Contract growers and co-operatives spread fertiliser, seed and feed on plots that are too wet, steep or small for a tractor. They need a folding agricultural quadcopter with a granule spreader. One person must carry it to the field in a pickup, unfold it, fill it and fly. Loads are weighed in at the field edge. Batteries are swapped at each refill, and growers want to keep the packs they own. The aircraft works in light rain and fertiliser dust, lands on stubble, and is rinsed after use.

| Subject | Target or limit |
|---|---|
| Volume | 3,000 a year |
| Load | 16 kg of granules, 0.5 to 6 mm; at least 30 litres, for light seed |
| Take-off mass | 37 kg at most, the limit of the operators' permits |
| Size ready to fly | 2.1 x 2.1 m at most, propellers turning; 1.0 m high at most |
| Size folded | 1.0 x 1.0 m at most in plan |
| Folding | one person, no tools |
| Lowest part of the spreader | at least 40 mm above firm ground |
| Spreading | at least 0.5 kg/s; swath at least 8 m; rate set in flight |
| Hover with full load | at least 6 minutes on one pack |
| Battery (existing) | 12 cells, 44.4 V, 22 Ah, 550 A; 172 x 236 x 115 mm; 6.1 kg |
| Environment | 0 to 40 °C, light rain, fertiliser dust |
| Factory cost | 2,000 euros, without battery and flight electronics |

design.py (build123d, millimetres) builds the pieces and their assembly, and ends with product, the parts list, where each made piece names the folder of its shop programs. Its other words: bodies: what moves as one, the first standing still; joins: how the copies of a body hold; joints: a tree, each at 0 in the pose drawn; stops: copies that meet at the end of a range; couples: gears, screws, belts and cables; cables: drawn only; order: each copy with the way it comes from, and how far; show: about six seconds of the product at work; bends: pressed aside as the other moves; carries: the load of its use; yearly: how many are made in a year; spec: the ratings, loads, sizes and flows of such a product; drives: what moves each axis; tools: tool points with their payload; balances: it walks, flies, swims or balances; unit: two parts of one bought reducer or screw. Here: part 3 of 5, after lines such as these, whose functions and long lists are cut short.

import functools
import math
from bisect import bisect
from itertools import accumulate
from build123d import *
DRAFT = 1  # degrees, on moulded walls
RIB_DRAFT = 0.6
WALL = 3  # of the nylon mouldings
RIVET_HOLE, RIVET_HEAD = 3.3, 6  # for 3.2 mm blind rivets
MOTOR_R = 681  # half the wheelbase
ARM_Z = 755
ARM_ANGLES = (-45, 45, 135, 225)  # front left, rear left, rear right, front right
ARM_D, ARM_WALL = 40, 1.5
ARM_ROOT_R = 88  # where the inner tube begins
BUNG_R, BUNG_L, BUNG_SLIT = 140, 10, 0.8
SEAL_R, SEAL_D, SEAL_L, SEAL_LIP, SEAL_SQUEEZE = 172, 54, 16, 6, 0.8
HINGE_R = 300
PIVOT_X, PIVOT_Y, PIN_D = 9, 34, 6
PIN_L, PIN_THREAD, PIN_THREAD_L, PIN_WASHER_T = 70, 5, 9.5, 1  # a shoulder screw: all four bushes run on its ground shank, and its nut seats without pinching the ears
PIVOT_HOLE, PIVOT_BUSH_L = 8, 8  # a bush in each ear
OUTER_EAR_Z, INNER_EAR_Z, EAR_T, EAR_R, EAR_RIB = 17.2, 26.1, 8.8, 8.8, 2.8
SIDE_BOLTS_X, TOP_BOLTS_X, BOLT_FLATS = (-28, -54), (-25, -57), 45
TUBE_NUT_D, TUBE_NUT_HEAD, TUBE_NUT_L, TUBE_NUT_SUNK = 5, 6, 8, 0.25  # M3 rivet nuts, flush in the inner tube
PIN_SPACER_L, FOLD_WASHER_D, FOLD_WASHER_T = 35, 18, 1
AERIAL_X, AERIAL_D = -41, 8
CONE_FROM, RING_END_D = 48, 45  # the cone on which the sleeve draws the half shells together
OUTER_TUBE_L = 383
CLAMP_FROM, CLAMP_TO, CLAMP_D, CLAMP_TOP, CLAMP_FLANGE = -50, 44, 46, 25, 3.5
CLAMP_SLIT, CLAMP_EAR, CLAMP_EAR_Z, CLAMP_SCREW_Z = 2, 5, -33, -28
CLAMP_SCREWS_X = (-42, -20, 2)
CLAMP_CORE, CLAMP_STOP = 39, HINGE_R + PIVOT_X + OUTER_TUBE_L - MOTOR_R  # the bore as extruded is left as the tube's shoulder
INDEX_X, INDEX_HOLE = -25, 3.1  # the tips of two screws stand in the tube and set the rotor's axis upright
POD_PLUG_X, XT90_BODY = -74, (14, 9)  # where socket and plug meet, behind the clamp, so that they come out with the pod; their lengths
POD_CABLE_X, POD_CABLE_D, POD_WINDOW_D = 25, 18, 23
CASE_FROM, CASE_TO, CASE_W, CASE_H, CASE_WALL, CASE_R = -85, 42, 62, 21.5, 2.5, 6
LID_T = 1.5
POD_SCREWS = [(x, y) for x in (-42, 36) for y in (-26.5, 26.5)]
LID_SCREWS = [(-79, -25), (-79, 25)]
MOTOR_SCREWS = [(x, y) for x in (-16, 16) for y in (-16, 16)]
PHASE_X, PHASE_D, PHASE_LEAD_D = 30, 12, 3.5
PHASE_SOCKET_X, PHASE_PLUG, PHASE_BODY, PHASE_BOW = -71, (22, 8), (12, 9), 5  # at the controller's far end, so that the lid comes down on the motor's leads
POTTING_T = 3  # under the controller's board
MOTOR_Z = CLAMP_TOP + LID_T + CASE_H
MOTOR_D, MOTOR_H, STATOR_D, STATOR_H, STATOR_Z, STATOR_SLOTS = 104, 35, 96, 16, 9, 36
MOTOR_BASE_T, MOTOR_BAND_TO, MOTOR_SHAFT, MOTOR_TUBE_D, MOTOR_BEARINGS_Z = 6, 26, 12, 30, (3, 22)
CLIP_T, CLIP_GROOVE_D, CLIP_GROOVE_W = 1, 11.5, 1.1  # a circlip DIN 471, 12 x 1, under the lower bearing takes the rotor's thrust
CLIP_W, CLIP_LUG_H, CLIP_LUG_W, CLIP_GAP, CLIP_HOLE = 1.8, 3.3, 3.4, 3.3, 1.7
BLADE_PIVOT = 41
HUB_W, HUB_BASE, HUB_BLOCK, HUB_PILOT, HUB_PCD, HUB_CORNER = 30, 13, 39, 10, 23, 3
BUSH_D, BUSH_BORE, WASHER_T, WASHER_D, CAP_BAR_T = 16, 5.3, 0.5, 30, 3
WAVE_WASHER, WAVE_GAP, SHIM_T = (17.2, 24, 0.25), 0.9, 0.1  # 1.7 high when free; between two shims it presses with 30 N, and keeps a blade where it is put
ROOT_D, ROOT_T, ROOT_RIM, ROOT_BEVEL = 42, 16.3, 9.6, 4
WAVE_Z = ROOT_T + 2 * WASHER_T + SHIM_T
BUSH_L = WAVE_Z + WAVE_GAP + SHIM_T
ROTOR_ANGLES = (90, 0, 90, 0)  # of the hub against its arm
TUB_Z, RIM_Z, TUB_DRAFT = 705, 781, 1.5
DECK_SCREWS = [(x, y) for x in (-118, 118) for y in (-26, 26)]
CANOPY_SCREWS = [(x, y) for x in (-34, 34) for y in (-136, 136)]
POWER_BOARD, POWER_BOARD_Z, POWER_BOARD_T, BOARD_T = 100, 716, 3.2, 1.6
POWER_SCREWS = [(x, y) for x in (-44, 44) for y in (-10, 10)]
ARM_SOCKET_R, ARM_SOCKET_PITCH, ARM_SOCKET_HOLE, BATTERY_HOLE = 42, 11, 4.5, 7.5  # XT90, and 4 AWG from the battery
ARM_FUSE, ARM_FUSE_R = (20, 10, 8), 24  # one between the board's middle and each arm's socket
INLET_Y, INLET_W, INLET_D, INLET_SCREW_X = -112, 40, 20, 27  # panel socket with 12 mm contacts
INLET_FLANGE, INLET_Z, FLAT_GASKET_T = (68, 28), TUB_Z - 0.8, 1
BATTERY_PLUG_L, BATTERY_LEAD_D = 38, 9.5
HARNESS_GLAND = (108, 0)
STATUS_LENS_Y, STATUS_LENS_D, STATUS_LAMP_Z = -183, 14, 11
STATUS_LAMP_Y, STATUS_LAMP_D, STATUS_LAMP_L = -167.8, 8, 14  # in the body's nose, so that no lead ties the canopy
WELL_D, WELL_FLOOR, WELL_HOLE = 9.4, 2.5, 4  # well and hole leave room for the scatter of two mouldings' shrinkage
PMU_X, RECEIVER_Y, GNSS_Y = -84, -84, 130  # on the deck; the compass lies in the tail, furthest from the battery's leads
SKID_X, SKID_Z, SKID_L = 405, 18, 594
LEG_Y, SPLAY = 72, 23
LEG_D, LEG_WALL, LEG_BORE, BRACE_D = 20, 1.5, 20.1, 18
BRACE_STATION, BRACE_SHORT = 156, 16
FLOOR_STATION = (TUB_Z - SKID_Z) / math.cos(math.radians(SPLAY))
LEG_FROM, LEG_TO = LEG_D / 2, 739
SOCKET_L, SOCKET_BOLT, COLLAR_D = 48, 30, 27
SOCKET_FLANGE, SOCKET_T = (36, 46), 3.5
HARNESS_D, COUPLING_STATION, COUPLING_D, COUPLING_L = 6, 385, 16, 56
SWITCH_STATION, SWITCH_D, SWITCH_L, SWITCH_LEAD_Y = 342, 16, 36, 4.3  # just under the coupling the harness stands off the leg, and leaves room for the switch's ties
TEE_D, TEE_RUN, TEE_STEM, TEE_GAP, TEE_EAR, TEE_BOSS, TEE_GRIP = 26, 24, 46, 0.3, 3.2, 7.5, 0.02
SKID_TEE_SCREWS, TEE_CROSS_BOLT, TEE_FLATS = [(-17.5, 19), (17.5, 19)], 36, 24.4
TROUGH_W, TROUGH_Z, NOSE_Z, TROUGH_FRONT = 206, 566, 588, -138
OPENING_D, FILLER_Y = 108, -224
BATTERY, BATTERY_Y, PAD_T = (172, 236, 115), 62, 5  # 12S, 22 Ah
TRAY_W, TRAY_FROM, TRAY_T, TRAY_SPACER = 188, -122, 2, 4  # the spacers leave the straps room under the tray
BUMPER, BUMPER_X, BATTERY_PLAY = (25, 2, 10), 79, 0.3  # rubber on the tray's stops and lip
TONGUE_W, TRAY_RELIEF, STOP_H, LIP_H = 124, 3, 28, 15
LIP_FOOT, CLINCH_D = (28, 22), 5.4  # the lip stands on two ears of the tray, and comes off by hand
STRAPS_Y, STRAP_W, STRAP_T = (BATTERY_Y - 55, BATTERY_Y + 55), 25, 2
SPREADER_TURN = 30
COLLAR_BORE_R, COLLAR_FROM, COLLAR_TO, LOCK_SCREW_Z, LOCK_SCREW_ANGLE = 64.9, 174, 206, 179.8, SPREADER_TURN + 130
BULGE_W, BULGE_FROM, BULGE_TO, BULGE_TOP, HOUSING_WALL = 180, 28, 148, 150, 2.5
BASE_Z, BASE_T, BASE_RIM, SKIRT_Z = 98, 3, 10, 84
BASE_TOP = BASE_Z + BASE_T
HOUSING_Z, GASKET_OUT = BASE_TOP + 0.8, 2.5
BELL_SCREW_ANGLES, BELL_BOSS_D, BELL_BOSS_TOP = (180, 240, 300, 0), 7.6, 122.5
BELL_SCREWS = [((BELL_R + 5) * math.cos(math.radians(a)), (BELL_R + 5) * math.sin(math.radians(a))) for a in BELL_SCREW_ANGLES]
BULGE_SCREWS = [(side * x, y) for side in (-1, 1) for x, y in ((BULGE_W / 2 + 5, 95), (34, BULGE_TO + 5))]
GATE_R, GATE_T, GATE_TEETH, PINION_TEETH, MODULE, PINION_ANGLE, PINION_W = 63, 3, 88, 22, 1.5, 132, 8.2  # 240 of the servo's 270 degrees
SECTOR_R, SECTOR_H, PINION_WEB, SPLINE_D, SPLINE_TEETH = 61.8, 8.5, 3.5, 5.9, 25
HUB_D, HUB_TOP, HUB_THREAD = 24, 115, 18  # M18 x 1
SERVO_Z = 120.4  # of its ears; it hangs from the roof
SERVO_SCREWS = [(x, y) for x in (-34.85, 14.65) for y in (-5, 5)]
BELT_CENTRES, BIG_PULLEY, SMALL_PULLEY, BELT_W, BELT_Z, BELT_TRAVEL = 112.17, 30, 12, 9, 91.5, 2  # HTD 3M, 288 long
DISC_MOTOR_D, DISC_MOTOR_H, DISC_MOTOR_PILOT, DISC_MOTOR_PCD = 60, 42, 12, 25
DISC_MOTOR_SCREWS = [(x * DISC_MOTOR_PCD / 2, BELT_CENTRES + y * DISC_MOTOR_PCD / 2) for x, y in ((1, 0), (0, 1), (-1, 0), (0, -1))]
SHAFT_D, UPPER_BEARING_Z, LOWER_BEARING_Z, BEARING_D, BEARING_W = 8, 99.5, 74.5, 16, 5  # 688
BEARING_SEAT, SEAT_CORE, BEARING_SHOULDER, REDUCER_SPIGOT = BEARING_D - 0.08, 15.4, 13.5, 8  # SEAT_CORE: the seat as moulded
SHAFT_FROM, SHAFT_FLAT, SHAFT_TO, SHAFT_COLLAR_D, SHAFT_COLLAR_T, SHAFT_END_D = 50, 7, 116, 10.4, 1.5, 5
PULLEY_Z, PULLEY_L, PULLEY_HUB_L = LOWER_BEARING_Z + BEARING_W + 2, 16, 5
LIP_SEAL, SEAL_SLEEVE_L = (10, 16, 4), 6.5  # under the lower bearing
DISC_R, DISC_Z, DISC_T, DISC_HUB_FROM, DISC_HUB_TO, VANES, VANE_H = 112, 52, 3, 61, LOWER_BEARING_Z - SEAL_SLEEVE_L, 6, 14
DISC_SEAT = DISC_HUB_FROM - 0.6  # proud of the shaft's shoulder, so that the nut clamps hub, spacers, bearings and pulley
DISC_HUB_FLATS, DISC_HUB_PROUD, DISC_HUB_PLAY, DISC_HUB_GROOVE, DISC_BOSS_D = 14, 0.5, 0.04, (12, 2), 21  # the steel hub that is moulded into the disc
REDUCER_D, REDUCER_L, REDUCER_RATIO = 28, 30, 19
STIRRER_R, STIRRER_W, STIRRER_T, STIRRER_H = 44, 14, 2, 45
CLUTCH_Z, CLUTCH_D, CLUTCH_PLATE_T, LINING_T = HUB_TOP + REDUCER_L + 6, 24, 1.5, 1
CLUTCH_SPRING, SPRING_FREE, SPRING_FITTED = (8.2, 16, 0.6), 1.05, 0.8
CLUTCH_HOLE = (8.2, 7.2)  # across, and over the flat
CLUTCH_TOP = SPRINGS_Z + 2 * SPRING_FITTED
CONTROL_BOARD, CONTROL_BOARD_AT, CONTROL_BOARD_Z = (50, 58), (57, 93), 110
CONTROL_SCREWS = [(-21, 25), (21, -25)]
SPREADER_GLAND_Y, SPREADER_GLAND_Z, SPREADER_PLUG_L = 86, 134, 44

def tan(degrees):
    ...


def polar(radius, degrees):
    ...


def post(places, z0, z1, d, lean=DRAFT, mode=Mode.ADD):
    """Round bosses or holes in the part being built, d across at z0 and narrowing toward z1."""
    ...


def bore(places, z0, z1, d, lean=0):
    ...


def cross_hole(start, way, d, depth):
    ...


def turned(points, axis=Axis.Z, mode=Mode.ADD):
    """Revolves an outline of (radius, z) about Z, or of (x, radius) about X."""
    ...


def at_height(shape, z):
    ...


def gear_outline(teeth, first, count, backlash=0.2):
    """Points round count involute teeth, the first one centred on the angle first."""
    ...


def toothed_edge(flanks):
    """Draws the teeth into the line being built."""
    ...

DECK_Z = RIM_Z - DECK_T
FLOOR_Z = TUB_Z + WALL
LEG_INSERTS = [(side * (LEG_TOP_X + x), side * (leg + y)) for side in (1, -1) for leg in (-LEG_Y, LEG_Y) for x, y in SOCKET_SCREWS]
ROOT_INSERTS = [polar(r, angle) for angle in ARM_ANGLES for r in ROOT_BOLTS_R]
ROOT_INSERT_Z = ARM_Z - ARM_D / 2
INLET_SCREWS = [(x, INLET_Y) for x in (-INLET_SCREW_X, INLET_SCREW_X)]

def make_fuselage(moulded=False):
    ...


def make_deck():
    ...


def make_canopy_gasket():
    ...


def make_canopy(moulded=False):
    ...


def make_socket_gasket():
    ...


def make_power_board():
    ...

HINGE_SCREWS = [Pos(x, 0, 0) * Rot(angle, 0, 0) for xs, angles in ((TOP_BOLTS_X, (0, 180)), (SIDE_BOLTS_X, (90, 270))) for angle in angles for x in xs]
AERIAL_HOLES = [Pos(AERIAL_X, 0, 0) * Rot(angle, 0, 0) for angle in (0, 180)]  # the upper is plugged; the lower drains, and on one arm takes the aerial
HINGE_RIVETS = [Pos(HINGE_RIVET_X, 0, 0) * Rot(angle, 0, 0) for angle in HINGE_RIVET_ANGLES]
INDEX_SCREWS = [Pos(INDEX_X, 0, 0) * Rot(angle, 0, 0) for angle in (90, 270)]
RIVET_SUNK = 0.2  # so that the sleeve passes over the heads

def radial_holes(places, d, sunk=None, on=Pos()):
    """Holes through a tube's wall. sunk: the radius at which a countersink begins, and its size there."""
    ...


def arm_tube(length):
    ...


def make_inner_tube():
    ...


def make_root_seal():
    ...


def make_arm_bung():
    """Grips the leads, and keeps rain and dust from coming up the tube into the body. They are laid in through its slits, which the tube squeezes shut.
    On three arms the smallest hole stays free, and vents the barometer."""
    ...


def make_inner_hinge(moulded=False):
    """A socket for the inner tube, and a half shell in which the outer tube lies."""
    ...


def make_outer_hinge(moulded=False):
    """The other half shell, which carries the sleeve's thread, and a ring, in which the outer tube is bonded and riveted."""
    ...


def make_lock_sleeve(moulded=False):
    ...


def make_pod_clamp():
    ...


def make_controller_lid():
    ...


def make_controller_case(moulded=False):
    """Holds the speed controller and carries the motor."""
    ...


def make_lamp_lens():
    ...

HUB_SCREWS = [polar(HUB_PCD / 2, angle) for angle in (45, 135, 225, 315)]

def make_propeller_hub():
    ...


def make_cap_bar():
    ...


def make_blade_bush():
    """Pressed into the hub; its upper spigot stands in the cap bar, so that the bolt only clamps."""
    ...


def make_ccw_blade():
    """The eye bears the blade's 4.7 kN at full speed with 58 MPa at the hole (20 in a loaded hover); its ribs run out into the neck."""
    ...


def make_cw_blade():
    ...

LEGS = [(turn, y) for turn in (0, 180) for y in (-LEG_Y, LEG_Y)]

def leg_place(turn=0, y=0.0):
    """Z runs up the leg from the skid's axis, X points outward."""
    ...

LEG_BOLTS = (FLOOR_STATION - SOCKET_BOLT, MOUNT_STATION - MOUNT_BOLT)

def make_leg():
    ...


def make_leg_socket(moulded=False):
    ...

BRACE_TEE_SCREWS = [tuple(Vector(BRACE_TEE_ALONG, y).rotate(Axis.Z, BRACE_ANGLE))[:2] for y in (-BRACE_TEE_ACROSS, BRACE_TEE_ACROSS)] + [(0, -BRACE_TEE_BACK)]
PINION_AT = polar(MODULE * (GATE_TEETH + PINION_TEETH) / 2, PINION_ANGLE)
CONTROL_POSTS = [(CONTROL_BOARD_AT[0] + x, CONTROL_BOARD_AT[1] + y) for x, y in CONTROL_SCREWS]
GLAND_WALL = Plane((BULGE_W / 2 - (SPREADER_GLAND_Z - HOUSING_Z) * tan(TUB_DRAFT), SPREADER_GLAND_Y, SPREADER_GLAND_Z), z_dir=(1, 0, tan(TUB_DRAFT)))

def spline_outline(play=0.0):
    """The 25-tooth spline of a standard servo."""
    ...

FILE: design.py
def make_pinion():
    flanks = gear_outline(PINION_TEETH, 0, PINION_TEETH)
    with BuildPart() as pinion:
        with BuildSketch():
            with BuildLine():
                toothed_edge(flanks)
                Line(flanks[-1][1][-1], flanks[0][0][0])
            make_face()
        extrude(amount=PINION_W)
        bore([(0, 0)], PINION_W, PINION_WEB, 21.6, DRAFT)  # room for the servo's neck
        post([(0, 0)], PINION_WEB, 6.9, 11)
        extrude(Pos(0, 0, 3.6) * Rot(0, 0, -90) * spline_outline(0.02), 4, mode=Mode.SUBTRACT)
        bore([(0, 0)], 0, 1.9, 6.4)
        bore([(0, 0)], 0, 4, 3.2)
        bore([(MODULE * PINION_TEETH / 2 - 3, 0)], 0, 0.6, 2, 10)  # timing mark: it points at the shaft when the gate is shut
    return pinion.part


SHAFT_FLATS = [(DISC_HUB_FROM, DISC_HUB_TO + 0.5, SHAFT_FLAT - SHAFT_D / 2), (PULLEY_Z, PULLEY_Z + PULLEY_HUB_L + 0.5, 3.5), (SHAFT_TO - 8, SHAFT_TO, 2)]  # from, to, off the axis
SHAFT_PROFILE = [(2.4, SHAFT_FROM), (3, SHAFT_FROM + 0.6), (3, DISC_HUB_FROM - 2), (2.3, DISC_HUB_FROM - 2), (2.3, DISC_HUB_FROM), (SHAFT_D / 2 - 0.4, DISC_HUB_FROM), (SHAFT_D / 2, DISC_HUB_FROM + 0.4),
                 (SHAFT_D / 2, UPPER_BEARING_Z + BEARING_W), (SHAFT_COLLAR_D / 2, UPPER_BEARING_Z + BEARING_W), (SHAFT_COLLAR_D / 2, UPPER_BEARING_Z + BEARING_W + SHAFT_COLLAR_T),
                 (SHAFT_END_D / 2, UPPER_BEARING_Z + BEARING_W + SHAFT_COLLAR_T), (SHAFT_END_D / 2, SHAFT_TO - 0.4), (SHAFT_END_D / 2 - 0.4, SHAFT_TO)]


def make_disc_shaft():
    """M6 below, then the disc's flat, the pulley between two bearings, a collar, and the stirrer reducer's drive end."""
    with BuildPart() as shaft:
        turned([(0, SHAFT_FROM), *SHAFT_PROFILE, (0, SHAFT_TO)])
        for low, high, x in SHAFT_FLATS:
            with Locations((x, 0, low)):
                Box(5, 12, high - low, align=(Align.MIN, Align.CENTER, Align.MIN), mode=Mode.SUBTRACT)
    return shaft.part


def d_hole(d, flat):
    with BuildSketch() as hole:
        Circle(d / 2)
        with Locations((flat - d / 2, 0)):
            Rectangle(d, d, align=(Align.MIN, Align.CENTER), mode=Mode.SUBTRACT)
    return hole.sketch


def disc_hub_blank():
    """A hexagon with a groove round it, by which the disc holds on."""
    r, middle, (groove_d, groove_w) = DISC_HUB_FLATS / 2, (DISC_SEAT + DISC_HUB_TO) / 2, DISC_HUB_GROOVE
    with BuildPart() as blank:
        with BuildSketch(Plane.XY.offset(DISC_SEAT)):
            RegularPolygon(r, 6, major_radius=False)
        extrude(amount=DISC_HUB_TO - DISC_SEAT)
        with BuildSketch(Plane.XY.offset(middle)):
            Circle(DISC_HUB_FLATS)
            Circle(groove_d / 2, mode=Mode.SUBTRACT)
        extrude(amount=groove_w / 2, both=True, mode=Mode.SUBTRACT)
    return blank.part


def make_disc_hub():
    """Both its ends stand proud of the disc, so that the nut's clamp and the flat's drive go through steel alone."""
    with BuildPart() as hub:
        add(disc_hub_blank())
        extrude(Pos(0, 0, DISC_SEAT) * d_hole(SHAFT_D + DISC_HUB_PLAY, SHAFT_FLAT + DISC_HUB_PLAY), DISC_HUB_TO - DISC_SEAT, mode=Mode.SUBTRACT)
    return hub.part


def make_disc():
    seat, top, boss = DISC_SEAT + DISC_HUB_PROUD, DISC_HUB_TO - DISC_HUB_PROUD, DISC_BOSS_D / 2
    with BuildPart() as vanes:
        with BuildSketch(Plane.XY.offset(DISC_Z + 1)):
            with PolarLocations((DISC_R + 26) / 2, VANES):
                Rectangle(DISC_R - 30, 2.6)
        extrude(amount=DISC_T + VANE_H - 1, taper=DRAFT)
        turned([(26, DISC_Z), (DISC_R, DISC_Z), (DISC_R, DISC_Z + DISC_T + VANE_H - 8), (DISC_R - 12, DISC_Z + DISC_T + VANE_H), (40, DISC_Z + DISC_T + VANE_H), (26, DISC_Z + 8)], mode=Mode.INTERSECT)
    with BuildPart() as disc:
        turned([(0, seat), (boss - 1, seat), (24.5, DISC_Z), (DISC_R, DISC_Z), (DISC_R - 0.1, DISC_Z + DISC_T), (25.5, DISC_Z + DISC_T), (boss, seat + DISC_T), (boss - 0.1, top), (0, top)])
        add(vanes.part)
        add(disc_hub_blank(), mode=Mode.SUBTRACT)
    return disc.part


def make_stirrer():
    with BuildPart() as stirrer:
        with BuildSketch(Plane.XZ) as side:
            for inset, mode in ((0, Mode.ADD), (STIRRER_T, Mode.SUBTRACT)):
                with BuildSketch(mode=mode) as bend:
                    with Locations((0, inset)):
                        Rectangle(2 * (STIRRER_R - inset), STIRRER_H, align=(Align.CENTER, Align.MIN))
                    fillet(bend.vertices().group_by(Axis.Y)[0], 2 * STIRRER_T - inset)
        extrude(side.sketch, STIRRER_W / 2, both=True)
        post([(0, 0)], 0, STIRRER_T, CLUTCH_D, 0)
        bore([(0, 0)], 0, STIRRER_T, CLUTCH_HOLE[0])
    return stirrer.part


def make_clutch_plate():
    with BuildPart() as plate:
        with BuildSketch():
            Circle(CLUTCH_D / 2)
            add(d_hole(*CLUTCH_HOLE), mode=Mode.SUBTRACT)
        extrude(amount=CLUTCH_PLATE_T)
    return plate.part


def make_control_board():
    with BuildPart() as board:
        with BuildSketch():
            RectangleRounded(*CONTROL_BOARD, 3)
            with Locations(*CONTROL_SCREWS):
                Circle(1.6, mode=Mode.SUBTRACT)
        extrude(amount=BOARD_T)
    return board.part


# Bought parts

def make_cap_screw(d, length):
    """ISO 4762"""
    with BuildPart() as screw:
        head = {3: 5.5, 4: 7, 5: 8.5, 6: 10}[d] / 2
        turned([(0, -length), (d * 0.38, -length), (d / 2, d * 0.12 - length), (d / 2, 0), (head, 0), (head, d * 0.9), (head - d * 0.1, d), (0, d)])
        with BuildSketch(Plane.XY.offset(d)):
            RegularPolygon({3: 2.5, 4: 3, 5: 4, 6: 5}[d] / 2, 6, major_radius=False)
        extrude(amount=-d / 2, mode=Mode.SUBTRACT)
    return screw.part


def make_hinge_pin():
    """A shoulder screw in the form of ISO 7379."""
    r, thread, end = PIN_D / 2 - 0.01, PIN_THREAD / 2, -PIN_L - PIN_THREAD_L
    with BuildPart() as pin:
        turned([(0, end), (thread - 0.6, end), (thread, end + 0.6), (thread, -PIN_L), (r - 0.1, -PIN_L), (r, 0.3 - PIN_L), (r, 0), (5, 0), (5, 4), (4.5, 4.5), (0, 4.5)])
        with BuildSketch(Plane.XY.offset(4.5)):
            RegularPolygon(1.5, 6, major_radius=False)
        extrude(amount=-2.4, mode=Mode.SUBTRACT)
    return pin.part


def make_button_screw(d, length):
    """ISO 7380"""
    with BuildPart() as screw:
        head, high = d * 0.95, d * 0.55
        turned([(0, -length), (d * 0.38, -length), (d / 2, d * 0.12 - length), (d / 2, 0), (head, 0), (head, high * 0.15), (head * 0.8, high * 0.6), (head * 0.45, high), (0, high)])
        with BuildSketch(Plane.XY.offset(high)):
            RegularPolygon({3: 2, 4: 2.5, 5: 3}[d] / 2, 6, major_radius=False)
        extrude(amount=-high * 0.6, mode=Mode.SUBTRACT)
    return screw.part


def make_tapping_screw(length):
    with BuildPart() as screw:
        turned([(0, -length), (0.3, -length), (1.45, 2.3 - length), (1.45, 0), (2.75, 0), (2.75, 1.4), (1.8, 2.4), (0, 2.4)])
        with BuildSketch(Plane.XY.offset(2.4)):
            Rectangle(3, 0.7)
            Rectangle(0.7, 3)
        extrude(amount=-1.3, mode=Mode.SUBTRACT)
    return screw.part


def make_lock_nut(d):
    """ISO 10511"""
    flats, body, high = {3: (5.5, 2.4, 4), 4: (7, 3.2, 5), 5: (8, 4.7, 6.2), 6: (10, 5.2, 7)}[d]
    with BuildPart() as nut:
        with BuildSketch():
            RegularPolygon(flats / 2, 6, major_radius=False)
        extrude(amount=body)
        post([(0, 0)], body, high, flats * 0.94, 14)
        bore([(0, 0)], 0, high, d)
    return nut.part


def make_gland_nut():
    """ISO 4035 M12 x 1.5"""
    with BuildPart() as nut:
        with BuildSketch():
            RegularPolygon(9, 6, major_radius=False)
            Circle(6, mode=Mode.SUBTRACT)
        extrude(amount=6)
    return nut.part


def make_gland():
    with BuildPart() as gland:
        turned([(0, -8), (6, -8), (6, 5.5), (8.35, 5.5), (8.35, 16), (6, 22), (0, 22)])
        with BuildSketch():
            RegularPolygon(7.5, 6, major_radius=False)
        extrude(amount=3.5)
        bore([(0, 0)], -8, 22, HARNESS_D)
    return gland.part


def make_spreader_socket():
    with BuildPart() as socket:
        turned([(0, -9), (6, -9), (6, 0), (9, 0), (9, 2.5), (6, 2.5), (6, 12), (0, 12)])
    return socket.part


def make_spreader_plug():
    with BuildPart() as plug:
        turned([(6, 3.5), (8.5, 3.5), (8.5, 15), (7.5, 16), (7.5, SPREADER_PLUG_L - 10), (4.5, SPREADER_PLUG_L), (0, SPREADER_PLUG_L), (0, 12), (6, 12)])
    return plug.part


def make_disc_spring():
    """DIN 2093, drawn unloaded; its outer edge stands on z = 0."""
    inside, outside, thick = CLUTCH_SPRING
    with BuildPart() as spring:
        turned([(outside / 2, 0), (outside / 2, thick), (inside / 2, SPRING_FREE), (inside / 2, SPRING_FREE - thick)])
    return spring.part


def make_wave_washer():
    """Three waves, drawn at their working height."""
    inside, outside, thick = WAVE_WASHER
    wave = (WAVE_GAP - thick) / 2
    rims = [Edge.make_spline([(*polar(d / 2, angle), wave + polar(wave, 3 * angle)[0]) for angle in range(0, 360, 10)], periodic=True) for d in (inside, outside)]
    with BuildPart() as washer:
        extrude(Face.make_surface_from_curves(*rims), thick, dir=(0, 0, 1))
    return washer.part


def make_lip_seal():
    """Drawn as it sits on its sleeve; the open side faces the bearing."""
    shaft, outside, wide = LIP_SEAL[0] / 2, BEARING_SEAT / 2, LIP_SEAL[2]
    with BuildPart() as seal:
        turned([(shaft + 0.8, 0), (outside, 0), (outside, wide), (outside - 0.9, wide), (outside - 0.9, 1.1), (shaft + 1.4, 1.1), (shaft + 1, wide - 0.4), (shaft + 0.4, wide - 0.4), (shaft, wide - 1)])
    return seal.part


def make_bumper():
    with BuildPart() as bumper:
        Box(*BUMPER, align=(Align.CENTER, Align.MAX, Align.MAX))
    return bumper.part


def make_ring(inside, outside, high):
    """A washer, spacer, bush, insert or bearing ring on z = 0; high may be negative."""
    with BuildPart() as ring:
        with BuildSketch():
            Circle(outside / 2)
            Circle(inside / 2, mode=Mode.SUBTRACT)
        extrude(amount=high)
    return ring.part


def make_grommet(hole_d, panel):
    """Push-fit: its tapered lip snaps through the hole."""
    r = hole_d / 2
    with BuildPart() as grommet:
        turned([(r - 2, -2), (r - 0.5, -2), (r + 0.8, -0.4), (r + 0.8, 0), (r, 0), (r, panel), (r + 2, panel), (r + 2, panel + 1), (r + 1, panel + 2), (r - 2, panel + 2)])
    return grommet.part


def make_tube_nut():
    """A countersunk rivet nut. The bead that setting raises behind the wall is not drawn."""
    r, head = TUBE_NUT_D / 2, TUBE_NUT_HEAD / 2
    with BuildPart() as nut:
        turned([(1.7, 0), (head, 0), (r, r - head), (r, 0.4 - TUBE_NUT_L), (r - 0.4, -TUBE_NUT_L), (1.5, -TUBE_NUT_L), (1.5, -3.5), (1.7, -3.5)])
    return nut.part


def make_blind_rivet():
    """As set, filling its hole. Its mandrel and the bulb behind the wall are not drawn."""
    r, head = RIVET_HOLE / 2, RIVET_HEAD / 2
    with BuildPart() as rivet:
        turned([(1, 0), (head, 0), (r, r - head), (r, -6.5), (1, -6.5)])
    return rivet.part


def make_clinch_nut():
    """A self-clinching M4 nut, pressed into the tray from below; z = 0 is the tray's upper side."""
    with BuildPart() as nut:
        turned([(2, -0.5), (CLINCH_D / 2, -0.5), (CLINCH_D / 2, -TRAY_T), (4, -TRAY_T), (4, -TRAY_T - 3), (2, -TRAY_T - 3)])
    return nut.part


def make_blanking_plug():
    r = AERIAL_D / 2 + 0.02
    with BuildPart() as plug:
        turned([(0, -1), (r - 1, -1), (r - 1, -5), (r - 0.4, -5), (r, -4), (r, 0), (6, 0), (6, 0.6), (4.5, 1.4), (0, 1.6)])
    return plug.part


def make_thumb_screw():
    with BuildPart() as screw:
        turned([(0, -10), (1.6, -10), (2, -9.6), (2, 0), (4, 0), (4, 6), (8, 6), (8, 9.5), (0, 9.5)])
        with BuildSketch(Plane.XY.offset(6)):
            with PolarLocations(8.3, 20):
                Circle(0.8)
        extrude(amount=3.5, mode=Mode.SUBTRACT)
    return screw.part


def make_tube_plug():
    r = LEG_D / 2 - LEG_WALL + 0.05  # its springy ribs are drawn as one plain band, as fitted
    with BuildPart() as plug:
        turned([(0, 0), (r - 2.4, 0), (r - 2.4, -11), (r - 1, -11), (r, -9), (r, 0), (LEG_D / 2, 0), (LEG_D / 2, 2), (LEG_D / 2 - 1.2, 3), (0, 3)])
    return plug.part


def make_outer_tube():
    """Its six holes are drilled in one jig, so that the pod stands square to the hinge."""
    with BuildPart() as tube:
        arm_tube(OUTER_TUBE_L)
        radial_holes(HINGE_RIVETS, RIVET_HOLE, on=Pos(-PIVOT_X, 0, 0))
        radial_holes(INDEX_SCREWS, INDEX_HOLE, on=Pos(OUTER_TUBE_L - CLAMP_STOP, 0, 0))
    return tube.part


def make_motor_base():
    with BuildPart() as base:
        with BuildSketch():
            Circle(STATOR_D / 2 - 1)
            with PolarLocations(PHASE_X, 4):
                RectangleRounded(18, 22, 6, mode=Mode.SUBTRACT)
            with Locations(*MOTOR_SCREWS):
                Circle(2, mode=Mode.SUBTRACT)
        extrude(amount=MOTOR_BASE_T)
        post([(0, 0)], 0, MOTOR_BEARINGS_Z[1] + 5, MOTOR_TUBE_D, 0)
        bore([(0, 0)], 0, MOTOR_H, 19)
        bore([(0, 0)], 0, MOTOR_BEARINGS_Z[0] + 5, 21)  # seats for two 6801 bearings
        bore([(0, 0)], MOTOR_BEARINGS_Z[1], MOTOR_H, 21)
    return base.part


def make_motor_stator():
    with BuildPart() as stator:
        with BuildSketch(Plane.XY.offset(STATOR_Z)):  # the laminations on their spider
            Circle(STATOR_D / 2)
            with PolarLocations(STATOR_D / 2, STATOR_SLOTS, 5):
                Rectangle(4, 1.6, mode=Mode.SUBTRACT)
            with PolarLocations(22, 6, 30):
                Circle(5, mode=Mode.SUBTRACT)
            Circle(MOTOR_TUBE_D / 2, mode=Mode.SUBTRACT)
        extrude(amount=STATOR_H)
        with BuildSketch(Plane.XY.offset(STATOR_Z - 2.4)):  # the coils
            with PolarLocations(STATOR_D / 2 - 10, STATOR_SLOTS):
                Rectangle(13, 5)
        extrude(amount=STATOR_H + 4.8)
    return stator.part


def make_magnet_ring():
    with BuildPart() as ring:
        with BuildSketch(Plane.XY.offset(MOTOR_BASE_T + 0.5)):
            Circle(MOTOR_D / 2)
            Circle(MOTOR_D / 2 - 1.5, mode=Mode.SUBTRACT)
        extrude(amount=MOTOR_BAND_TO - MOTOR_BASE_T - 0.5)
        with BuildSketch(Plane.XY.offset(STATOR_Z)):  # 42 magnets
            with PolarLocations(STATOR_D / 2 + 1.6, 42):
                Rectangle(2.4, 6)
        extrude(amount=STATOR_H)
    return ring.part

def make_motor_bell():
    r, shoulder = MOTOR_D / 2, MOTOR_BEARINGS_Z[1] + 5
    with BuildPart() as bell:
        turned([(0, 1), (MOTOR_SHAFT / 2, 1), (MOTOR_SHAFT / 2, shoulder), (7, shoulder), (7, shoulder + 0.5), (16, shoulder + 0.5), (18, MOTOR_H - 3), (r - 2.5, MOTOR_H - 4), (r - 2.5, MOTOR_BAND_TO),
                (r, MOTOR_BAND_TO), (r, MOTOR_H - 2.5), (r - 4, MOTOR_H - 1), (20, MOTOR_H), (HUB_PILOT / 2 - 0.02, MOTOR_H), (HUB_PILOT / 2 - 0.02, MOTOR_H + 3.5), (HUB_PILOT / 2 - 0.5, MOTOR_H + 4), (0, MOTOR_H + 4)])
        with BuildSketch(Plane.XY.offset(MOTOR_BAND_TO + 2)):  # the fan's outlets
            with PolarLocations(r, 18):
                Rectangle(8, 12)
        extrude(amount=2.5, mode=Mode.SUBTRACT)
        bore(HUB_SCREWS, MOTOR_H, shoulder, 4)
        with BuildSketch(Plane.XY.offset(MOTOR_BEARINGS_Z[0])):  # the circlip's groove
            Circle(MOTOR_SHAFT)
            Circle(CLIP_GROOVE_D / 2, mode=Mode.SUBTRACT)
        extrude(amount=-CLIP_GROOVE_W, mode=Mode.SUBTRACT)
    return bell.part


def make_motor_circlip():
    """DIN 471"""
    inner, across = CLIP_GROOVE_D / 2, (CLIP_GAP + CLIP_LUG_W) / 2
    down = math.sqrt((inner + CLIP_LUG_H - CLIP_HOLE) ** 2 - across ** 2)
    with BuildPart() as clip:
        with BuildSketch() as outline:
            with Locations((0, 0.2 * CLIP_W)):  # off centre: the ring thins toward its lugs
                Circle(inner + 0.8 * CLIP_W)
            with Locations((-across, -0.6 * inner), (across, -0.6 * inner)):
                Rectangle(CLIP_LUG_W, inner + CLIP_LUG_H, align=(Align.CENTER, Align.MAX))
            Circle(inner + CLIP_LUG_H, mode=Mode.INTERSECT)
            Circle(inner, mode=Mode.SUBTRACT)
            Rectangle(CLIP_GAP, inner + 2 * CLIP_LUG_H, align=(Align.CENTER, Align.MAX), mode=Mode.SUBTRACT)
            fillet(outline.vertices(), 0.15 * CLIP_W)
            with Locations((-across, -down), (across, -down)):  # for the pliers
                Circle(CLIP_HOLE / 2, mode=Mode.SUBTRACT)
        extrude(amount=CLIP_T)
    return clip.part


def make_speed_controller():
    with BuildPart() as unit:
        with BuildSketch():  # the three half bridges, potted on their heat spreader
            with Locations((-30, 0)):
                RectangleRounded(84, 42, 3)
        extrude(amount=POTTING_T)
        with BuildSketch(Plane.XY.offset(POTTING_T)):
            with Locations((-18, 0)):
                RectangleRounded(108, 42, 3)
        extrude(amount=BOARD_T)
        add([Solid.make_cylinder(4.5, 24, Plane((x, y, POTTING_T + BOARD_T + 4.2), z_dir=(1, 0, 0))) for x in (-30, -2) for y in (-16.4, 16.4)])
    return unit.part


def make_lamp():
    with BuildPart() as lamp:
        turned([(-2, 0), (-2, 8), (2.4, 8), (2.4, 17.7), (4, 17.7), (4, 0)], Axis.X)
        with BuildSketch(Plane.YZ.offset(4)):
            with PolarLocations(10, 6):
                Circle(4)
            Circle(4)
        extrude(amount=8, taper=10)
    return lamp.part


def make_status_lamp():
    r = STATUS_LAMP_D / 2
    with BuildPart() as lamp:
        turned([(0, -STATUS_LAMP_L), (r - 0.05, -STATUS_LAMP_L), (r - 0.05, 0), (r + 1, 0), (r + 1, 2), (2.5, 3), (2.5, 6), (1.5, 7.5), (0, 8)])
    return lamp.part


def make_status_lens():
    with BuildPart() as lens:
        turned([(0, 0), (STATUS_LENS_D / 2 - 0.05, 0), (STATUS_LENS_D / 2 - 0.05, 13), (4.5, 15), (0, 16)])
    return lens.part


def make_aerial():
    with BuildPart() as aerial:
        turned([(0, 5), (AERIAL_D / 2 + 0.2, 5), (AERIAL_D / 2 + 0.2, 0), (6, 0), (6, -14), (4.5, -18), (4, -85), (2.5, -88), (0, -88)])
    return aerial.part


def make_module(length, width, high):
    """A cased unit with a row of sockets along each long side."""
    with BuildPart() as unit:
        with BuildSketch():
            RectangleRounded(length, width, 3)
        extrude(amount=high)
        chamfer(at_height(unit.part, high), 1.5)
        with Locations(*[(x, side * width / 2, high / 2) for side in (-1, 1) for x in (-length * 0.3, 0, length * 0.3)]):
            Box(length * 0.22, 1.6, 5, mode=Mode.SUBTRACT)
    return unit.part


def make_gnss_puck():
    with BuildPart() as puck:
        Cylinder(25, 12, align=(Align.CENTER, Align.CENTER, Align.MIN))
        fillet(at_height(puck.part, 12), 5)
    return puck.part


def keyed_outline(length, width):
    """A power connector's outline: two corners are cut off, so that it mates one way round."""
    with BuildSketch() as outline:
        Rectangle(width, length)
        chamfer(outline.vertices().group_by(Axis.Y)[-1], width / 4)
    return outline.sketch


def make_arm_socket():
    with BuildPart() as socket:
        extrude(keyed_outline(21, 10), XT90_BODY[0])
        extrude(Pos(0, 0, XT90_BODY[0]) * keyed_outline(19, 8), -9, mode=Mode.SUBTRACT)
    return socket.part


def make_arm_plug():
    with BuildPart() as plug:
        extrude(keyed_outline(21, 10), XT90_BODY[1])
        extrude(keyed_outline(19.04, 8.04), -8.5)
    return plug.part


def make_arm_fuse():
    length, wide, high = ARM_FUSE
    with BuildPart() as fuse:
        Box(length, wide - 1, high - 1, align=(Align.CENTER, Align.CENTER, Align.MIN))
        with Locations((2 - length / 2, 0, 0), (length / 2 - 2, 0, 0)):  # its soldered ends
            Box(4, wide, high, align=(Align.CENTER, Align.CENTER, Align.MIN))
    return fuse.part


def make_phase_socket():
    with BuildPart() as socket:
        extrude(keyed_outline(*PHASE_PLUG), PHASE_BODY[0])
        extrude(Pos(0, 0, PHASE_BODY[0]) * keyed_outline(PHASE_PLUG[0] - 2, PHASE_PLUG[1] - 2), -8, mode=Mode.SUBTRACT)
    return socket.part


def make_phase_plug():
    with BuildPart() as plug:
        extrude(keyed_outline(*PHASE_PLUG), PHASE_BODY[1])
        extrude(keyed_outline(PHASE_PLUG[0] - 1.96, PHASE_PLUG[1] - 1.96), -7.5)
    return plug.part


def make_battery_socket():
    with BuildPart() as socket:
        with BuildSketch():
            SlotOverall(*INLET_FLANGE)
            with Locations((INLET_SCREW_X, 0), (-INLET_SCREW_X, 0)):
                Circle(1.6, mode=Mode.SUBTRACT)
        extrude(amount=-3)
        with BuildSketch():
            RectangleRounded(INLET_W, INLET_D, 4)
        extrude(amount=14)
        extrude(Rot(0, 0, 90) * keyed_outline(INLET_W - 2, INLET_D - 2), -15)
    return socket.part


def make_battery_plug():
    with BuildPart() as plug:
        with BuildSketch():
            RectangleRounded(INLET_W + 2, INLET_D + 2, 4)
        extrude(amount=-BATTERY_PLUG_L)
        chamfer(at_height(plug.part, -BATTERY_PLUG_L), 2)
        extrude(Rot(0, 0, 90) * keyed_outline(INLET_W - 2.04, INLET_D - 2.04), -12.5, mode=Mode.SUBTRACT)
    return plug.part


def make_battery():
    with BuildPart() as battery:
        Box(*BATTERY, align=(Align.CENTER, Align.CENTER, Align.MIN))
        fillet(battery.edges(), 5)
    return battery.part


def make_strap():
    """Round the battery and, through its slots, under the tray."""
    with BuildPart() as strap:
        with BuildSketch(Plane.XZ) as loop:
            for grow, mode in ((STRAP_T, Mode.ADD), (0, Mode.SUBTRACT)):
                with BuildSketch(mode=mode) as band:
                    with Locations((0, -grow)):
                        Rectangle(BATTERY[0] + 2 * grow, TRAY_T + PAD_T + BATTERY[2] + 2 * grow, align=(Align.CENTER, Align.MIN))
                    fillet(band.vertices().group_by(Axis.Y)[-1], 5 + grow)
        extrude(loop.sketch, STRAP_W / 2, both=True)
    return strap.part


def make_cable_tie(tube_d, cable_d):
    """Round a tube on Z and what lies against it toward +x."""
    with BuildPart() as tie:
        with BuildSketch() as loop:
            for grow, mode in ((1, Mode.ADD), (0, Mode.SUBTRACT)):
                big, small, apart = tube_d / 2 + grow, cable_d / 2 + grow, (tube_d + cable_d) / 2
                angle = math.degrees(math.acos((big - small) / apart))
                (x0, y0), (x1, y1) = polar(big, angle), polar(small, angle)
                with BuildLine():
                    ThreePointArc((x0, y0), (-big, 0), (x0, -y0))
                    Line((x0, -y0), (apart + x1, -y1))
                    ThreePointArc((apart + x1, -y1), (apart + small, 0), (apart + x1, y1))
                    Line((apart + x1, y1), (x0, y0))
                make_face(mode=mode)
            with Locations((-tube_d / 2 - 2.5, 0)):
                Rectangle(4, 5)
        extrude(amount=2.4, both=True)
    return tie.part


def make_coupling():
    r, half = COUPLING_D / 2, COUPLING_L / 2
    with BuildPart() as coupling:
        turned([(0, -half), (6, -half), (r - 1.5, 10 - half), (r - 1.5, -9), (r, -8), (r, 8), (r - 1.5, 9), (r - 1.5, half - 10), (4.5, half), (0, half)])
    return coupling.part


def make_lockout_switch():
    """Its lead comes in from below, so that rain drips off."""
    r, half = SWITCH_D / 2, SWITCH_L / 2
    with BuildPart() as switch:
        turned([(0, -half), (3, -half), (r, 6 - half), (r, half - 1), (r - 1, half), (0, half)])
        add(Solid.make_cone(2, 3, 12, Plane((0, r - 1, 0), z_dir=(0, 1, 0))))  # the toggle
    return switch.part


def make_servo_case():
    with BuildPart() as case:
        with Locations((-10.1, 0, -8.35)):
            Box(40.4, 20, 36.7)
        fillet(case.edges().filter_by(Axis.Z), 1)
        with BuildSketch():
            with Locations((-10.1, 0)):
                RectangleRounded(54.5, 20, 1.6)
            with Locations(*SERVO_SCREWS):
                Circle(1.7, mode=Mode.SUBTRACT)  # with their eyelets
        extrude(amount=2.5)
        post([(0, 0)], 10, 11.6, 13, 0)
        bore([(0, 0)], 11.6, 9.6, 6)
    return case.part


def make_servo_output():
    with BuildPart() as output:
        post([(0, 0)], 9.6, 11.8, SPLINE_D, 0)
        extrude(Pos(0, 0, 11.8) * spline_outline(), 3.6)
        bore([(0, 0)], 15.4, 10.2, 3)
    return output.part


def make_disc_motor():
    with BuildPart() as motor:
        r, pilot = DISC_MOTOR_D / 2, DISC_MOTOR_PILOT / 2
        turned([(2.55, -2), (pilot, -2), (pilot, 0), (r, 0), (r, DISC_MOTOR_H - 1), (r - 1, DISC_MOTOR_H), (0, DISC_MOTOR_H), (0, 30), (2.55, 30)])
        bore([(x, y - BELT_CENTRES) for x, y in DISC_MOTOR_SCREWS], 0, 6, 3)
    return motor.part


SMALL_PULLEY_L = BELT_W + 3
SMALL_PULLEY_Z, MOTOR_FLAT = BELT_Z - SMALL_PULLEY_L / 2, 4.5  # the motor's shaft is 5 across, and ends flush with its pulley


def make_disc_motor_shaft():
    end = SMALL_PULLEY_Z - BASE_TOP
    with BuildPart() as shaft:
        turned([(0, end), (2.2, end), (2.5, end + 0.3), (2.5, 30), (0, 30)])
        with Locations((MOTOR_FLAT - 2.5, 0, end)):
            Box(2, 6, SMALL_PULLEY_L, align=(Align.MIN, Align.CENTER, Align.MIN), mode=Mode.SUBTRACT)
    return shaft.part


def pitch_radius(teeth):
    return 1.5 * teeth / math.pi  # HTD 3M


def make_big_pulley():
    """Its teeth are not drawn."""
    r, hub, hub_l = pitch_radius(BIG_PULLEY) - 0.38, 9, PULLEY_HUB_L
    with BuildPart() as pulley:
        turned([(SHAFT_D / 2, 0), (hub, 0), (hub, hub_l), (r, hub_l), (r, PULLEY_L), (SHAFT_D / 2, PULLEY_L)])
        cross_hole((0, 0, hub_l / 2), (1, 0, 0), 3, 2 * hub)
    return pulley.part


def make_small_pulley():
    """Pressed on the motor's flatted shaft. Its teeth are not drawn."""
    r, flange, top = pitch_radius(SMALL_PULLEY) - 0.38, 7.5, SMALL_PULLEY_L
    with BuildPart() as pulley:
        turned([(0, 0), (flange, 0), (flange, 1), (r, 1), (r, top - 1), (flange, top - 1), (flange, top), (0, top)])
        extrude(d_hole(5 - 0.02, MOTOR_FLAT - 0.02), top, mode=Mode.SUBTRACT)
    return pulley.part


def make_set_screw(d, length):
    """ISO 4026"""
    with BuildPart() as screw:
        turned([(0, -length), (d * 0.3, -length), (d / 2, d * 0.2 - length), (d / 2, 0), (0, 0)])
        with BuildSketch():
            RegularPolygon(d / 4, 6, major_radius=False)
        extrude(amount=-length / 2, mode=Mode.SUBTRACT)
    return screw.part


def make_belt():
    """Its teeth are not drawn."""
    with BuildPart() as belt:
        with BuildSketch():
            for grow, mode in ((0.85, Mode.ADD), (-0.38, Mode.SUBTRACT)):
                big, small = pitch_radius(BIG_PULLEY) + grow, pitch_radius(SMALL_PULLEY) + grow
                angle = math.degrees(math.asin((big - small) / BELT_CENTRES))
                (x0, y0), (x1, y1) = polar(big, angle), polar(small, angle)
                with BuildLine():
                    ThreePointArc((x0, y0), (0, -big), (-x0, y0))
                    Line((-x0, y0), (-x1, BELT_CENTRES + y1))
                    ThreePointArc((-x1, BELT_CENTRES + y1), (0, BELT_CENTRES + small), (x1, BELT_CENTRES + y1))
                    Line((x1, BELT_CENTRES + y1), (x0, y0))
                make_face(mode=mode)
        extrude(amount=BELT_W / 2, both=True)
    return belt.part


def make_reducer_case():
    r = REDUCER_D / 2
    with BuildPart() as case:
        turned([(6.05, -REDUCER_SPIGOT), (HUB_THREAD / 2, -REDUCER_SPIGOT), (HUB_THREAD / 2, 0), (r, 0), (r, REDUCER_L - 3), (r - 5, REDUCER_L), (6.05, REDUCER_L)])
    return case.part


def make_reducer_input():
    with BuildPart() as sun:
        post([(0, 0)], -7, 10, 12, 0)
        extrude(Pos(0, 0, -7) * d_hole(SHAFT_END_D + 0.04, SHAFT_END_D - 0.46), 9, mode=Mode.SUBTRACT)
    return sun.part


def make_reducer_output():
    seat, top = CLUTCH_Z - HUB_TOP, CLUTCH_TOP - HUB_TOP
    with BuildPart() as output:
        post([(0, 0)], 10.5, seat, 12, 0)
        extrude(Pos(0, 0, seat) * d_hole(8, 7), top - seat)
        bore([(0, 0)], top, top - 11, 4)
    return output.part


# Places

UP, DOWN = Rot(0, 0, 0), Rot(180, 0, 0)
TO_X, TO_Y = Rot(0, 90, 0), Rot(-90, 0, 0)
ARMS = [Rot(0, 0, angle) * Pos(0, 0, ARM_Z) for angle in ARM_ANGLES]
HINGES = [arm * Pos(HINGE_R, 0, 0) for arm in ARMS]
PODS = [arm * Pos(MOTOR_R, 0, 0) for arm in ARMS]
POD_PLUGS = [pod * Pos(POD_PLUG_X - XT90_BODY[0], 0, 0) * TO_X for pod in PODS]
PHASE_PLUG_Z = CLAMP_TOP + LID_T + POTTING_T + BOARD_T + PHASE_PLUG[1] / 2
PHASE_SOCKETS = [pod * Pos(PHASE_SOCKET_X, 0, PHASE_PLUG_Z) * TO_X for pod in PODS]
MOTORS = [pod * Pos(0, 0, MOTOR_Z) for pod in PODS]
BELLS = [motor * Rot(0, 0, angle) for motor, angle in zip(MOTORS, ROTOR_ANGLES)]
HUBS = [bell * Pos(0, 0, MOTOR_H) for bell in BELLS]
BLADES = [[hub * Rot(0, 0, turn) * Pos(BLADE_PIVOT, 0, HUB_BASE) for turn in (0, 180)] for hub in HUBS]
ALL_BLADES = [blade for pair in BLADES for blade in pair]
ARM_SOCKETS = [Rot(0, 0, angle) * Pos(ARM_SOCKET_R, 0, POWER_BOARD_Z + POWER_BOARD_T) for angle in ARM_ANGLES]
ARM_FUSES = [Rot(0, 0, angle) * Pos(ARM_FUSE_R, 0, POWER_BOARD_Z + POWER_BOARD_T) for angle in ARM_ANGLES]
LEG_PLACES = [leg_place(*leg) for leg in LEGS]
SOCKETS = [leg * Pos(0, 0, FLOOR_STATION) for leg in LEG_PLACES]
SKID_TEES = [leg * Plane((0, 0, 0), x_dir=(0, side, 0), z_dir=(side, 0, 0)).location for leg in LEG_PLACES for side in (1, -1)]
BRACE_TEES = [[leg * Plane((0, 0, BRACE_STATION), x_dir=(0, 0, side), z_dir=(0, -side, 0)).location for leg in LEG_PLACES] for side in (1, -1)]
BRACE_Z = SKID_Z + BRACE_STATION * math.cos(math.radians(SPLAY))
SKID_ENDS = [Pos(x, 0, SKID_Z) * Rot(0, 0, turn) * TO_Y for x in (SKID_X, -SKID_X) for turn in (0, 180)]
HARNESS_LEG = LEG_PLACES[1]
FILLER = Pos(0, FILLER_Y, NOSE_Z)
TRAY_Z = TROUGH_Z + TRAY_SPACER
BATTERY_Z = TRAY_Z + TRAY_T + PAD_T
BATTERY_LIFT = LIP_H - TRAY_T - PAD_T + 1
LOCK_SCREW = Rot(0, 0, LOCK_SCREW_ANGLE) * Pos(0, 0, LOCK_SCREW_Z) * TO_X
SPREADER = Rot(0, 0, SPREADER_TURN)
DISC_MOTOR = SPREADER * Pos(0, BELT_CENTRES, BASE_TOP)
REDUCER = SPREADER * Pos(0, 0, HUB_TOP)
PINION = SPREADER * Pos(*PINION_AT, SERVO_Z - 19) * Rot(0, 0, PINION_ANGLE + 180)
ROOT_HEAD_Z = ARM_Z - math.sqrt((ARM_D / 2 - ARM_WALL) ** 2 - 3.8 ** 2)  # where the rim of an M4 button head meets the bore
PIN_GRIP = 2 * (INNER_EAR_Z + EAR_T)
BETWEEN_EARS = (OUTER_EAR_Z + EAR_T + INNER_EAR_Z) / 2
PIVOT_BUSHES_Z = (OUTER_EAR_Z + (EAR_T - PIVOT_BUSH_L) / 2, INNER_EAR_Z + EAR_T - PIVOT_BUSH_L - 0.1)
COLLAR_GRIP = COLLAR_D - 2 * (SOCKET_BOLT - 4) * tan(RIB_DRAFT)

# Through bolts: a place in the middle of the work, the head toward +z, and the grip
HINGE_PINS = [(hinge * Pos(PIVOT_X, PIVOT_Y, 0), PIN_GRIP) for hinge in HINGES]
LEG_CROSS_BOLTS = [(leg_place(turn, y) * Pos(0, 0, station) * (TO_Y if y > 0 else TO_Y * DOWN), COLLAR_GRIP) for turn, y in LEGS for station in LEG_BOLTS]
TEE_CROSS_BOLTS = [(tee * Pos(0, TEE_CROSS_BOLT), TEE_FLATS) for tee in SKID_TEES[::2]]
BELL_BOLTS, HOUSING_BOLTS = [[(SPREADER * Pos(x, y, (BASE_Z + top) / 2), top - BASE_Z) for x, y in screws] for screws, top in ((BELL_SCREWS, BELL_BOSS_TOP), (BULGE_SCREWS, HOUSING_Z + WALL))]


def heads(bolts):
    return [place * Pos(0, 0, grip / 2) for place, grip in bolts]


def nuts(bolts):
    return [place * DOWN * Pos(0, 0, grip / 2) for place, grip in bolts]


def spots(points, z, way=UP, on=(UP,)):
    return [place * Pos(x, y, z) * way for place in on for x, y in points]


def radial(places, radius, on):
    return [base * place * Pos(0, 0, radius) for base in on for place in places]


TEE_SCREWS = spots(SKID_TEE_SCREWS[:1], TEE_GAP + TEE_EAR, on=SKID_TEES) + spots(BRACE_TEE_SCREWS, TEE_GAP + TEE_EAR, on=BRACE_TEES[0])


def copies(piece, places):
    return [place * piece for place in places]


if __name__ == "__main__":
    motor_bearings = [motor * Pos(0, 0, z) for motor in MOTORS for z in MOTOR_BEARINGS_Z]
    shaft_bearings = [SPREADER * Pos(0, 0, z) for z in (UPPER_BEARING_Z, LOWER_BEARING_Z)]
    lamps = [pod * Pos(CLAMP_TO, 0, 0) for pod in PODS]
    assembly = Compound(children=[
        Location() * make_fuselage(),  # Fuselage-1
        *copies(make_ring(4, 5, -8), spots(ROOT_INSERTS, ROOT_INSERT_Z) + spots(LEG_INSERTS, TUB_Z, DOWN)),  # M4 insert
        *copies(make_ring(3, 4, -6), spots(DECK_SCREWS + CANOPY_SCREWS, DECK_Z)),  # M3 insert
        Pos(0, 0, POWER_BOARD_Z) * make_power_board(),  # Power board-1
        *copies(make_tapping_screw(9.5), spots(POWER_SCREWS, POWER_BOARD_Z + POWER_BOARD_T) + spots(CONTROL_POSTS, CONTROL_BOARD_Z + BOARD_T, on=[SPREADER])),  # Board screw
        *copies(make_arm_socket(), ARM_SOCKETS),  # Arm socket
        *copies(make_arm_plug(), [socket * Pos(0, 0, XT90_BODY[0]) for socket in ARM_SOCKETS]),  # Arm plug
        *copies(make_arm_fuse(), ARM_FUSES),  # Arm fuse
        Pos(0, INLET_Y, INLET_Z) * make_socket_gasket(),  # Socket gasket-1
        Pos(0, INLET_Y, INLET_Z) * make_battery_socket(),  # Battery socket-1
        *copies(make_tapping_screw(9.5), spots(INLET_SCREWS, INLET_Z - 3, DOWN)),  # Socket screw
        Pos(*HARNESS_GLAND, TUB_Z) * DOWN * make_gland(),  # Gland-1
        SPREADER * GLAND_WALL.location * make_spreader_socket(),  # Spreader socket-1
        SPREADER * GLAND_WALL.location * make_spreader_plug(),  # Spreader plug-1
        *copies(make_gland_nut(), [Pos(*HARNESS_GLAND, FLOOR_Z), SPREADER * GLAND_WALL.offset(-HOUSING_WALL).location * DOWN]),  # Gland nut
        Pos(0, 0, DECK_Z) * make_deck(),  # Deck-1
        *copies(make_cap_screw(3, 8), spots(DECK_SCREWS, RIM_Z)),  # Deck screw
        Pos(0, 0, RIM_Z) * make_module(72, 53, 17),  # Flight controller-1
        Pos(PMU_X, 0, RIM_Z) * Rot(0, 0, 90) * make_module(53, 34, 14),  # Power module-1
        Pos(0, RECEIVER_Y, RIM_Z) * make_module(50, 32, 13),  # Radio receiver-1
        Pos(0, GNSS_Y, RIM_Z) * make_gnss_puck(),  # Satellite receiver-1
        Pos(0, 0, RIM_Z) * make_canopy_gasket(),  # Canopy gasket-1
        Pos(0, 0, ARM_Z) * make_canopy(),  # Canopy-1
        *copies(make_ring(3.2, 7, 0.5), spots(CANOPY_SCREWS, RIM_Z + WELL_FLOOR)),  # Sealing washer
        *copies(make_cap_screw(3, 10), spots(CANOPY_SCREWS, RIM_Z + WELL_FLOOR + 0.5)),  # Canopy screw
        Pos(0, STATUS_LENS_Y, ARM_Z + STATUS_LAMP_Z) * Rot(90, 0, 0) * make_status_lens(),  # Status lens-1
        Pos(0, STATUS_LAMP_Y, ARM_Z + STATUS_LAMP_Z) * Rot(90, 0, 0) * make_status_lamp(),  # Status lamp-1

        *copies(make_inner_tube(), [arm * Pos(ARM_ROOT_R, 0, 0) for arm in ARMS]),  # Inner tube
        *copies(make_button_screw(4, 10), spots(ROOT_INSERTS, ROOT_HEAD_Z)),  # Root bolt
        *copies(make_arm_bung(), [arm * Pos(BUNG_R, 0, 0) for arm in ARMS]),  # Arm bung
        *copies(make_root_seal(), [arm * Pos(SEAL_R, 0, 0) for arm in ARMS]),  # Root seal
        *copies(make_inner_hinge(), HINGES),  # Inner hinge
        *copies(make_cap_screw(3, 10), radial(HINGE_SCREWS, BOLT_FLATS / 2, HINGES)),  # Hinge bolt
        *copies(make_tube_nut(), radial(HINGE_SCREWS, ARM_D / 2 - TUBE_NUT_SUNK, HINGES)),  # Hinge nut
        *copies(make_blanking_plug(), radial(AERIAL_HOLES[:1], BOLT_FLATS / 2, HINGES)),  # Blanking plug
        *copies(make_outer_hinge(), HINGES),  # Outer hinge
        *copies(make_blind_rivet(), radial(HINGE_RIVETS, RING_END_D / 2 - RIVET_SUNK, HINGES)),  # Hinge rivet
        *copies(make_ring(PIN_D + 0.04, PIVOT_HOLE + 0.04, PIVOT_BUSH_L), [pin * side * Pos(0, 0, z) for pin, _ in HINGE_PINS for z in PIVOT_BUSHES_Z for side in (UP, DOWN)]),  # Pivot bush
        *copies(make_ring(PIN_D + 0.2, 10, PIN_SPACER_L), [pin * Pos(0, 0, -PIN_SPACER_L / 2) for pin, _ in HINGE_PINS]),  # Pin spacer
        *copies(make_ring(PIN_D + 0.4, FOLD_WASHER_D, FOLD_WASHER_T), [pin * side * Pos(0, 0, BETWEEN_EARS - FOLD_WASHER_T / 2) for pin, _ in HINGE_PINS for side in (UP, DOWN)]),  # Fold washer
        *copies(make_hinge_pin(), heads(HINGE_PINS)),  # Hinge pin
        *copies(make_ring(PIN_THREAD + 0.3, 10, PIN_WASHER_T), [head * DOWN * Pos(0, 0, PIN_L) for head in heads(HINGE_PINS)]),  # Pin washer
        *copies(make_lock_nut(PIN_THREAD), [head * DOWN * Pos(0, 0, PIN_L + PIN_WASHER_T) for head in heads(HINGE_PINS)]),  # Pin nut
        *copies(make_lock_sleeve(), HINGES),  # Lock sleeve
        *copies(make_outer_tube(), [hinge * Pos(PIVOT_X, 0, 0) for hinge in HINGES]),  # Outer tube
        HINGES[1] * Pos(AERIAL_X, 0, -BOLT_FLATS / 2) * make_aerial(),  # Aerial-1

        *copies(make_pod_clamp(), PODS),  # Pod clamp
        *copies(make_cap_screw(3, 12), [pod * Pos(x, -CLAMP_SLIT / 2 - CLAMP_EAR, CLAMP_SCREW_Z) * TO_Y * DOWN for pod in PODS for x in CLAMP_SCREWS_X]),  # Clamp screw
        *copies(make_button_screw(3, 5), radial(INDEX_SCREWS, CLAMP_D / 2, PODS)),  # Index screw
        *copies(make_arm_socket(), POD_PLUGS),  # Pod socket
        *copies(make_arm_plug(), [socket * Pos(0, 0, XT90_BODY[0]) for socket in POD_PLUGS]),  # Pod plug
        *copies(make_controller_lid(), [pod * Pos(0, 0, CLAMP_TOP) for pod in PODS]),  # Controller lid
        *copies(make_grommet(POD_CABLE_D, LID_T), [pod * Pos(POD_CABLE_X, 0, CLAMP_TOP) for pod in PODS]),  # Lid grommet
        *copies(make_grommet(PHASE_D, CASE_WALL), [motor * Pos(PHASE_X, 0, -CASE_WALL) for motor in MOTORS]),  # Phase grommet
        *copies(make_button_screw(3, 8), spots(LID_SCREWS, CLAMP_TOP, DOWN, PODS)),  # Lid screw
        *copies(make_controller_case(), [pod * Pos(0, 0, CLAMP_TOP + LID_T) for pod in PODS]),  # Controller case
        *copies(make_cap_screw(3, 12), spots(POD_SCREWS, CLAMP_TOP - CLAMP_FLANGE, DOWN, PODS)),  # Pod screw
        *copies(make_speed_controller(), [pod * Pos(0, 0, CLAMP_TOP + LID_T) for pod in PODS]),  # Speed controller
        *copies(make_phase_socket(), PHASE_SOCKETS),  # Phase socket
        *copies(make_phase_plug(), [socket * Pos(0, 0, PHASE_BODY[0]) for socket in PHASE_SOCKETS]),  # Phase plug
        *copies(make_lamp_lens(), lamps),  # Lamp lens
        *copies(make_lamp(), lamps[::3]),  # Green lamp
        *copies(make_lamp(), lamps[1:3]),  # Red lamp
        *copies(make_motor_base(), MOTORS),  # Motor base
        *copies(make_motor_stator(), MOTORS),  # Motor stator
        *copies(make_ring(MOTOR_SHAFT + 0.02, 21, 5), motor_bearings),  # Motor bearing
        *copies(make_magnet_ring(), BELLS),  # Magnet ring
        *copies(make_motor_bell(), BELLS),  # Motor bell
        *copies(make_motor_circlip(), [bell * Pos(0, 0, MOTOR_BEARINGS_Z[0] - CLIP_T) for bell in BELLS]),  # Motor circlip
        *copies(make_cap_screw(4, 8), spots(MOTOR_SCREWS, -CASE_WALL, DOWN, MOTORS)),  # Motor screw

        *copies(make_propeller_hub(), HUBS),  # Propeller hub
        *copies(make_cap_bar(), [hub * Pos(0, 0, HUB_BASE + BUSH_L) for hub in HUBS]),  # Cap bar
        *copies(make_button_screw(4, 40), spots(HUB_SCREWS, HUB_BASE + BUSH_L + CAP_BAR_T, on=HUBS)),  # Hub screw
        *copies(make_cap_screw(5, 35), [blade * Pos(0, 0, BUSH_L + CAP_BAR_T + 1.2) for blade in ALL_BLADES]),  # Blade bolt
        *copies(make_ring(5.3, 15, 1.2), [blade * Pos(0, 0, BUSH_L + CAP_BAR_T) for blade in ALL_BLADES]),  # Bolt washer
        *copies(make_blade_bush(), ALL_BLADES),  # Blade bush
        *copies(make_ring(BUSH_D + 0.3, WASHER_D, WASHER_T), [blade * Pos(0, 0, z) for blade in ALL_BLADES for z in (0, WASHER_T + ROOT_T)]),  # Blade washer
        *copies(make_wave_washer(), [blade * Pos(0, 0, WAVE_Z) for blade in ALL_BLADES]),  # Wave washer
        *copies(make_ring(BUSH_D + 1, WAVE_WASHER[1], SHIM_T), [blade * Pos(0, 0, z) for blade in ALL_BLADES for z in (WAVE_Z - SHIM_T, WAVE_Z + WAVE_GAP)]),  # Blade shim
        *copies(make_ccw_blade(), [blade * Pos(0, 0, WASHER_T + ROOT_T / 2) for pair in BLADES[::2] for blade in pair]),  # CCW blade
        *copies(make_cw_blade(), [blade * Pos(0, 0, WASHER_T + ROOT_T / 2) for pair in BLADES[1::2] for blade in pair]),  # CW blade

        *copies(make_leg_socket(), SOCKETS),  # Leg socket
        *copies(make_cap_screw(4, 12), spots(LEG_INSERTS, TUB_Z - SOCKET_T, DOWN)),  # Leg socket screw
        *copies(make_leg(), [leg * Pos(0, 0, LEG_FROM) for leg in LEG_PLACES]),  # Leg
        *copies(make_cap_screw(4, 35), heads(LEG_CROSS_BOLTS)),  # Leg bolt
        *copies(make_lock_nut(4), nuts(LEG_CROSS_BOLTS)),  # Leg nut
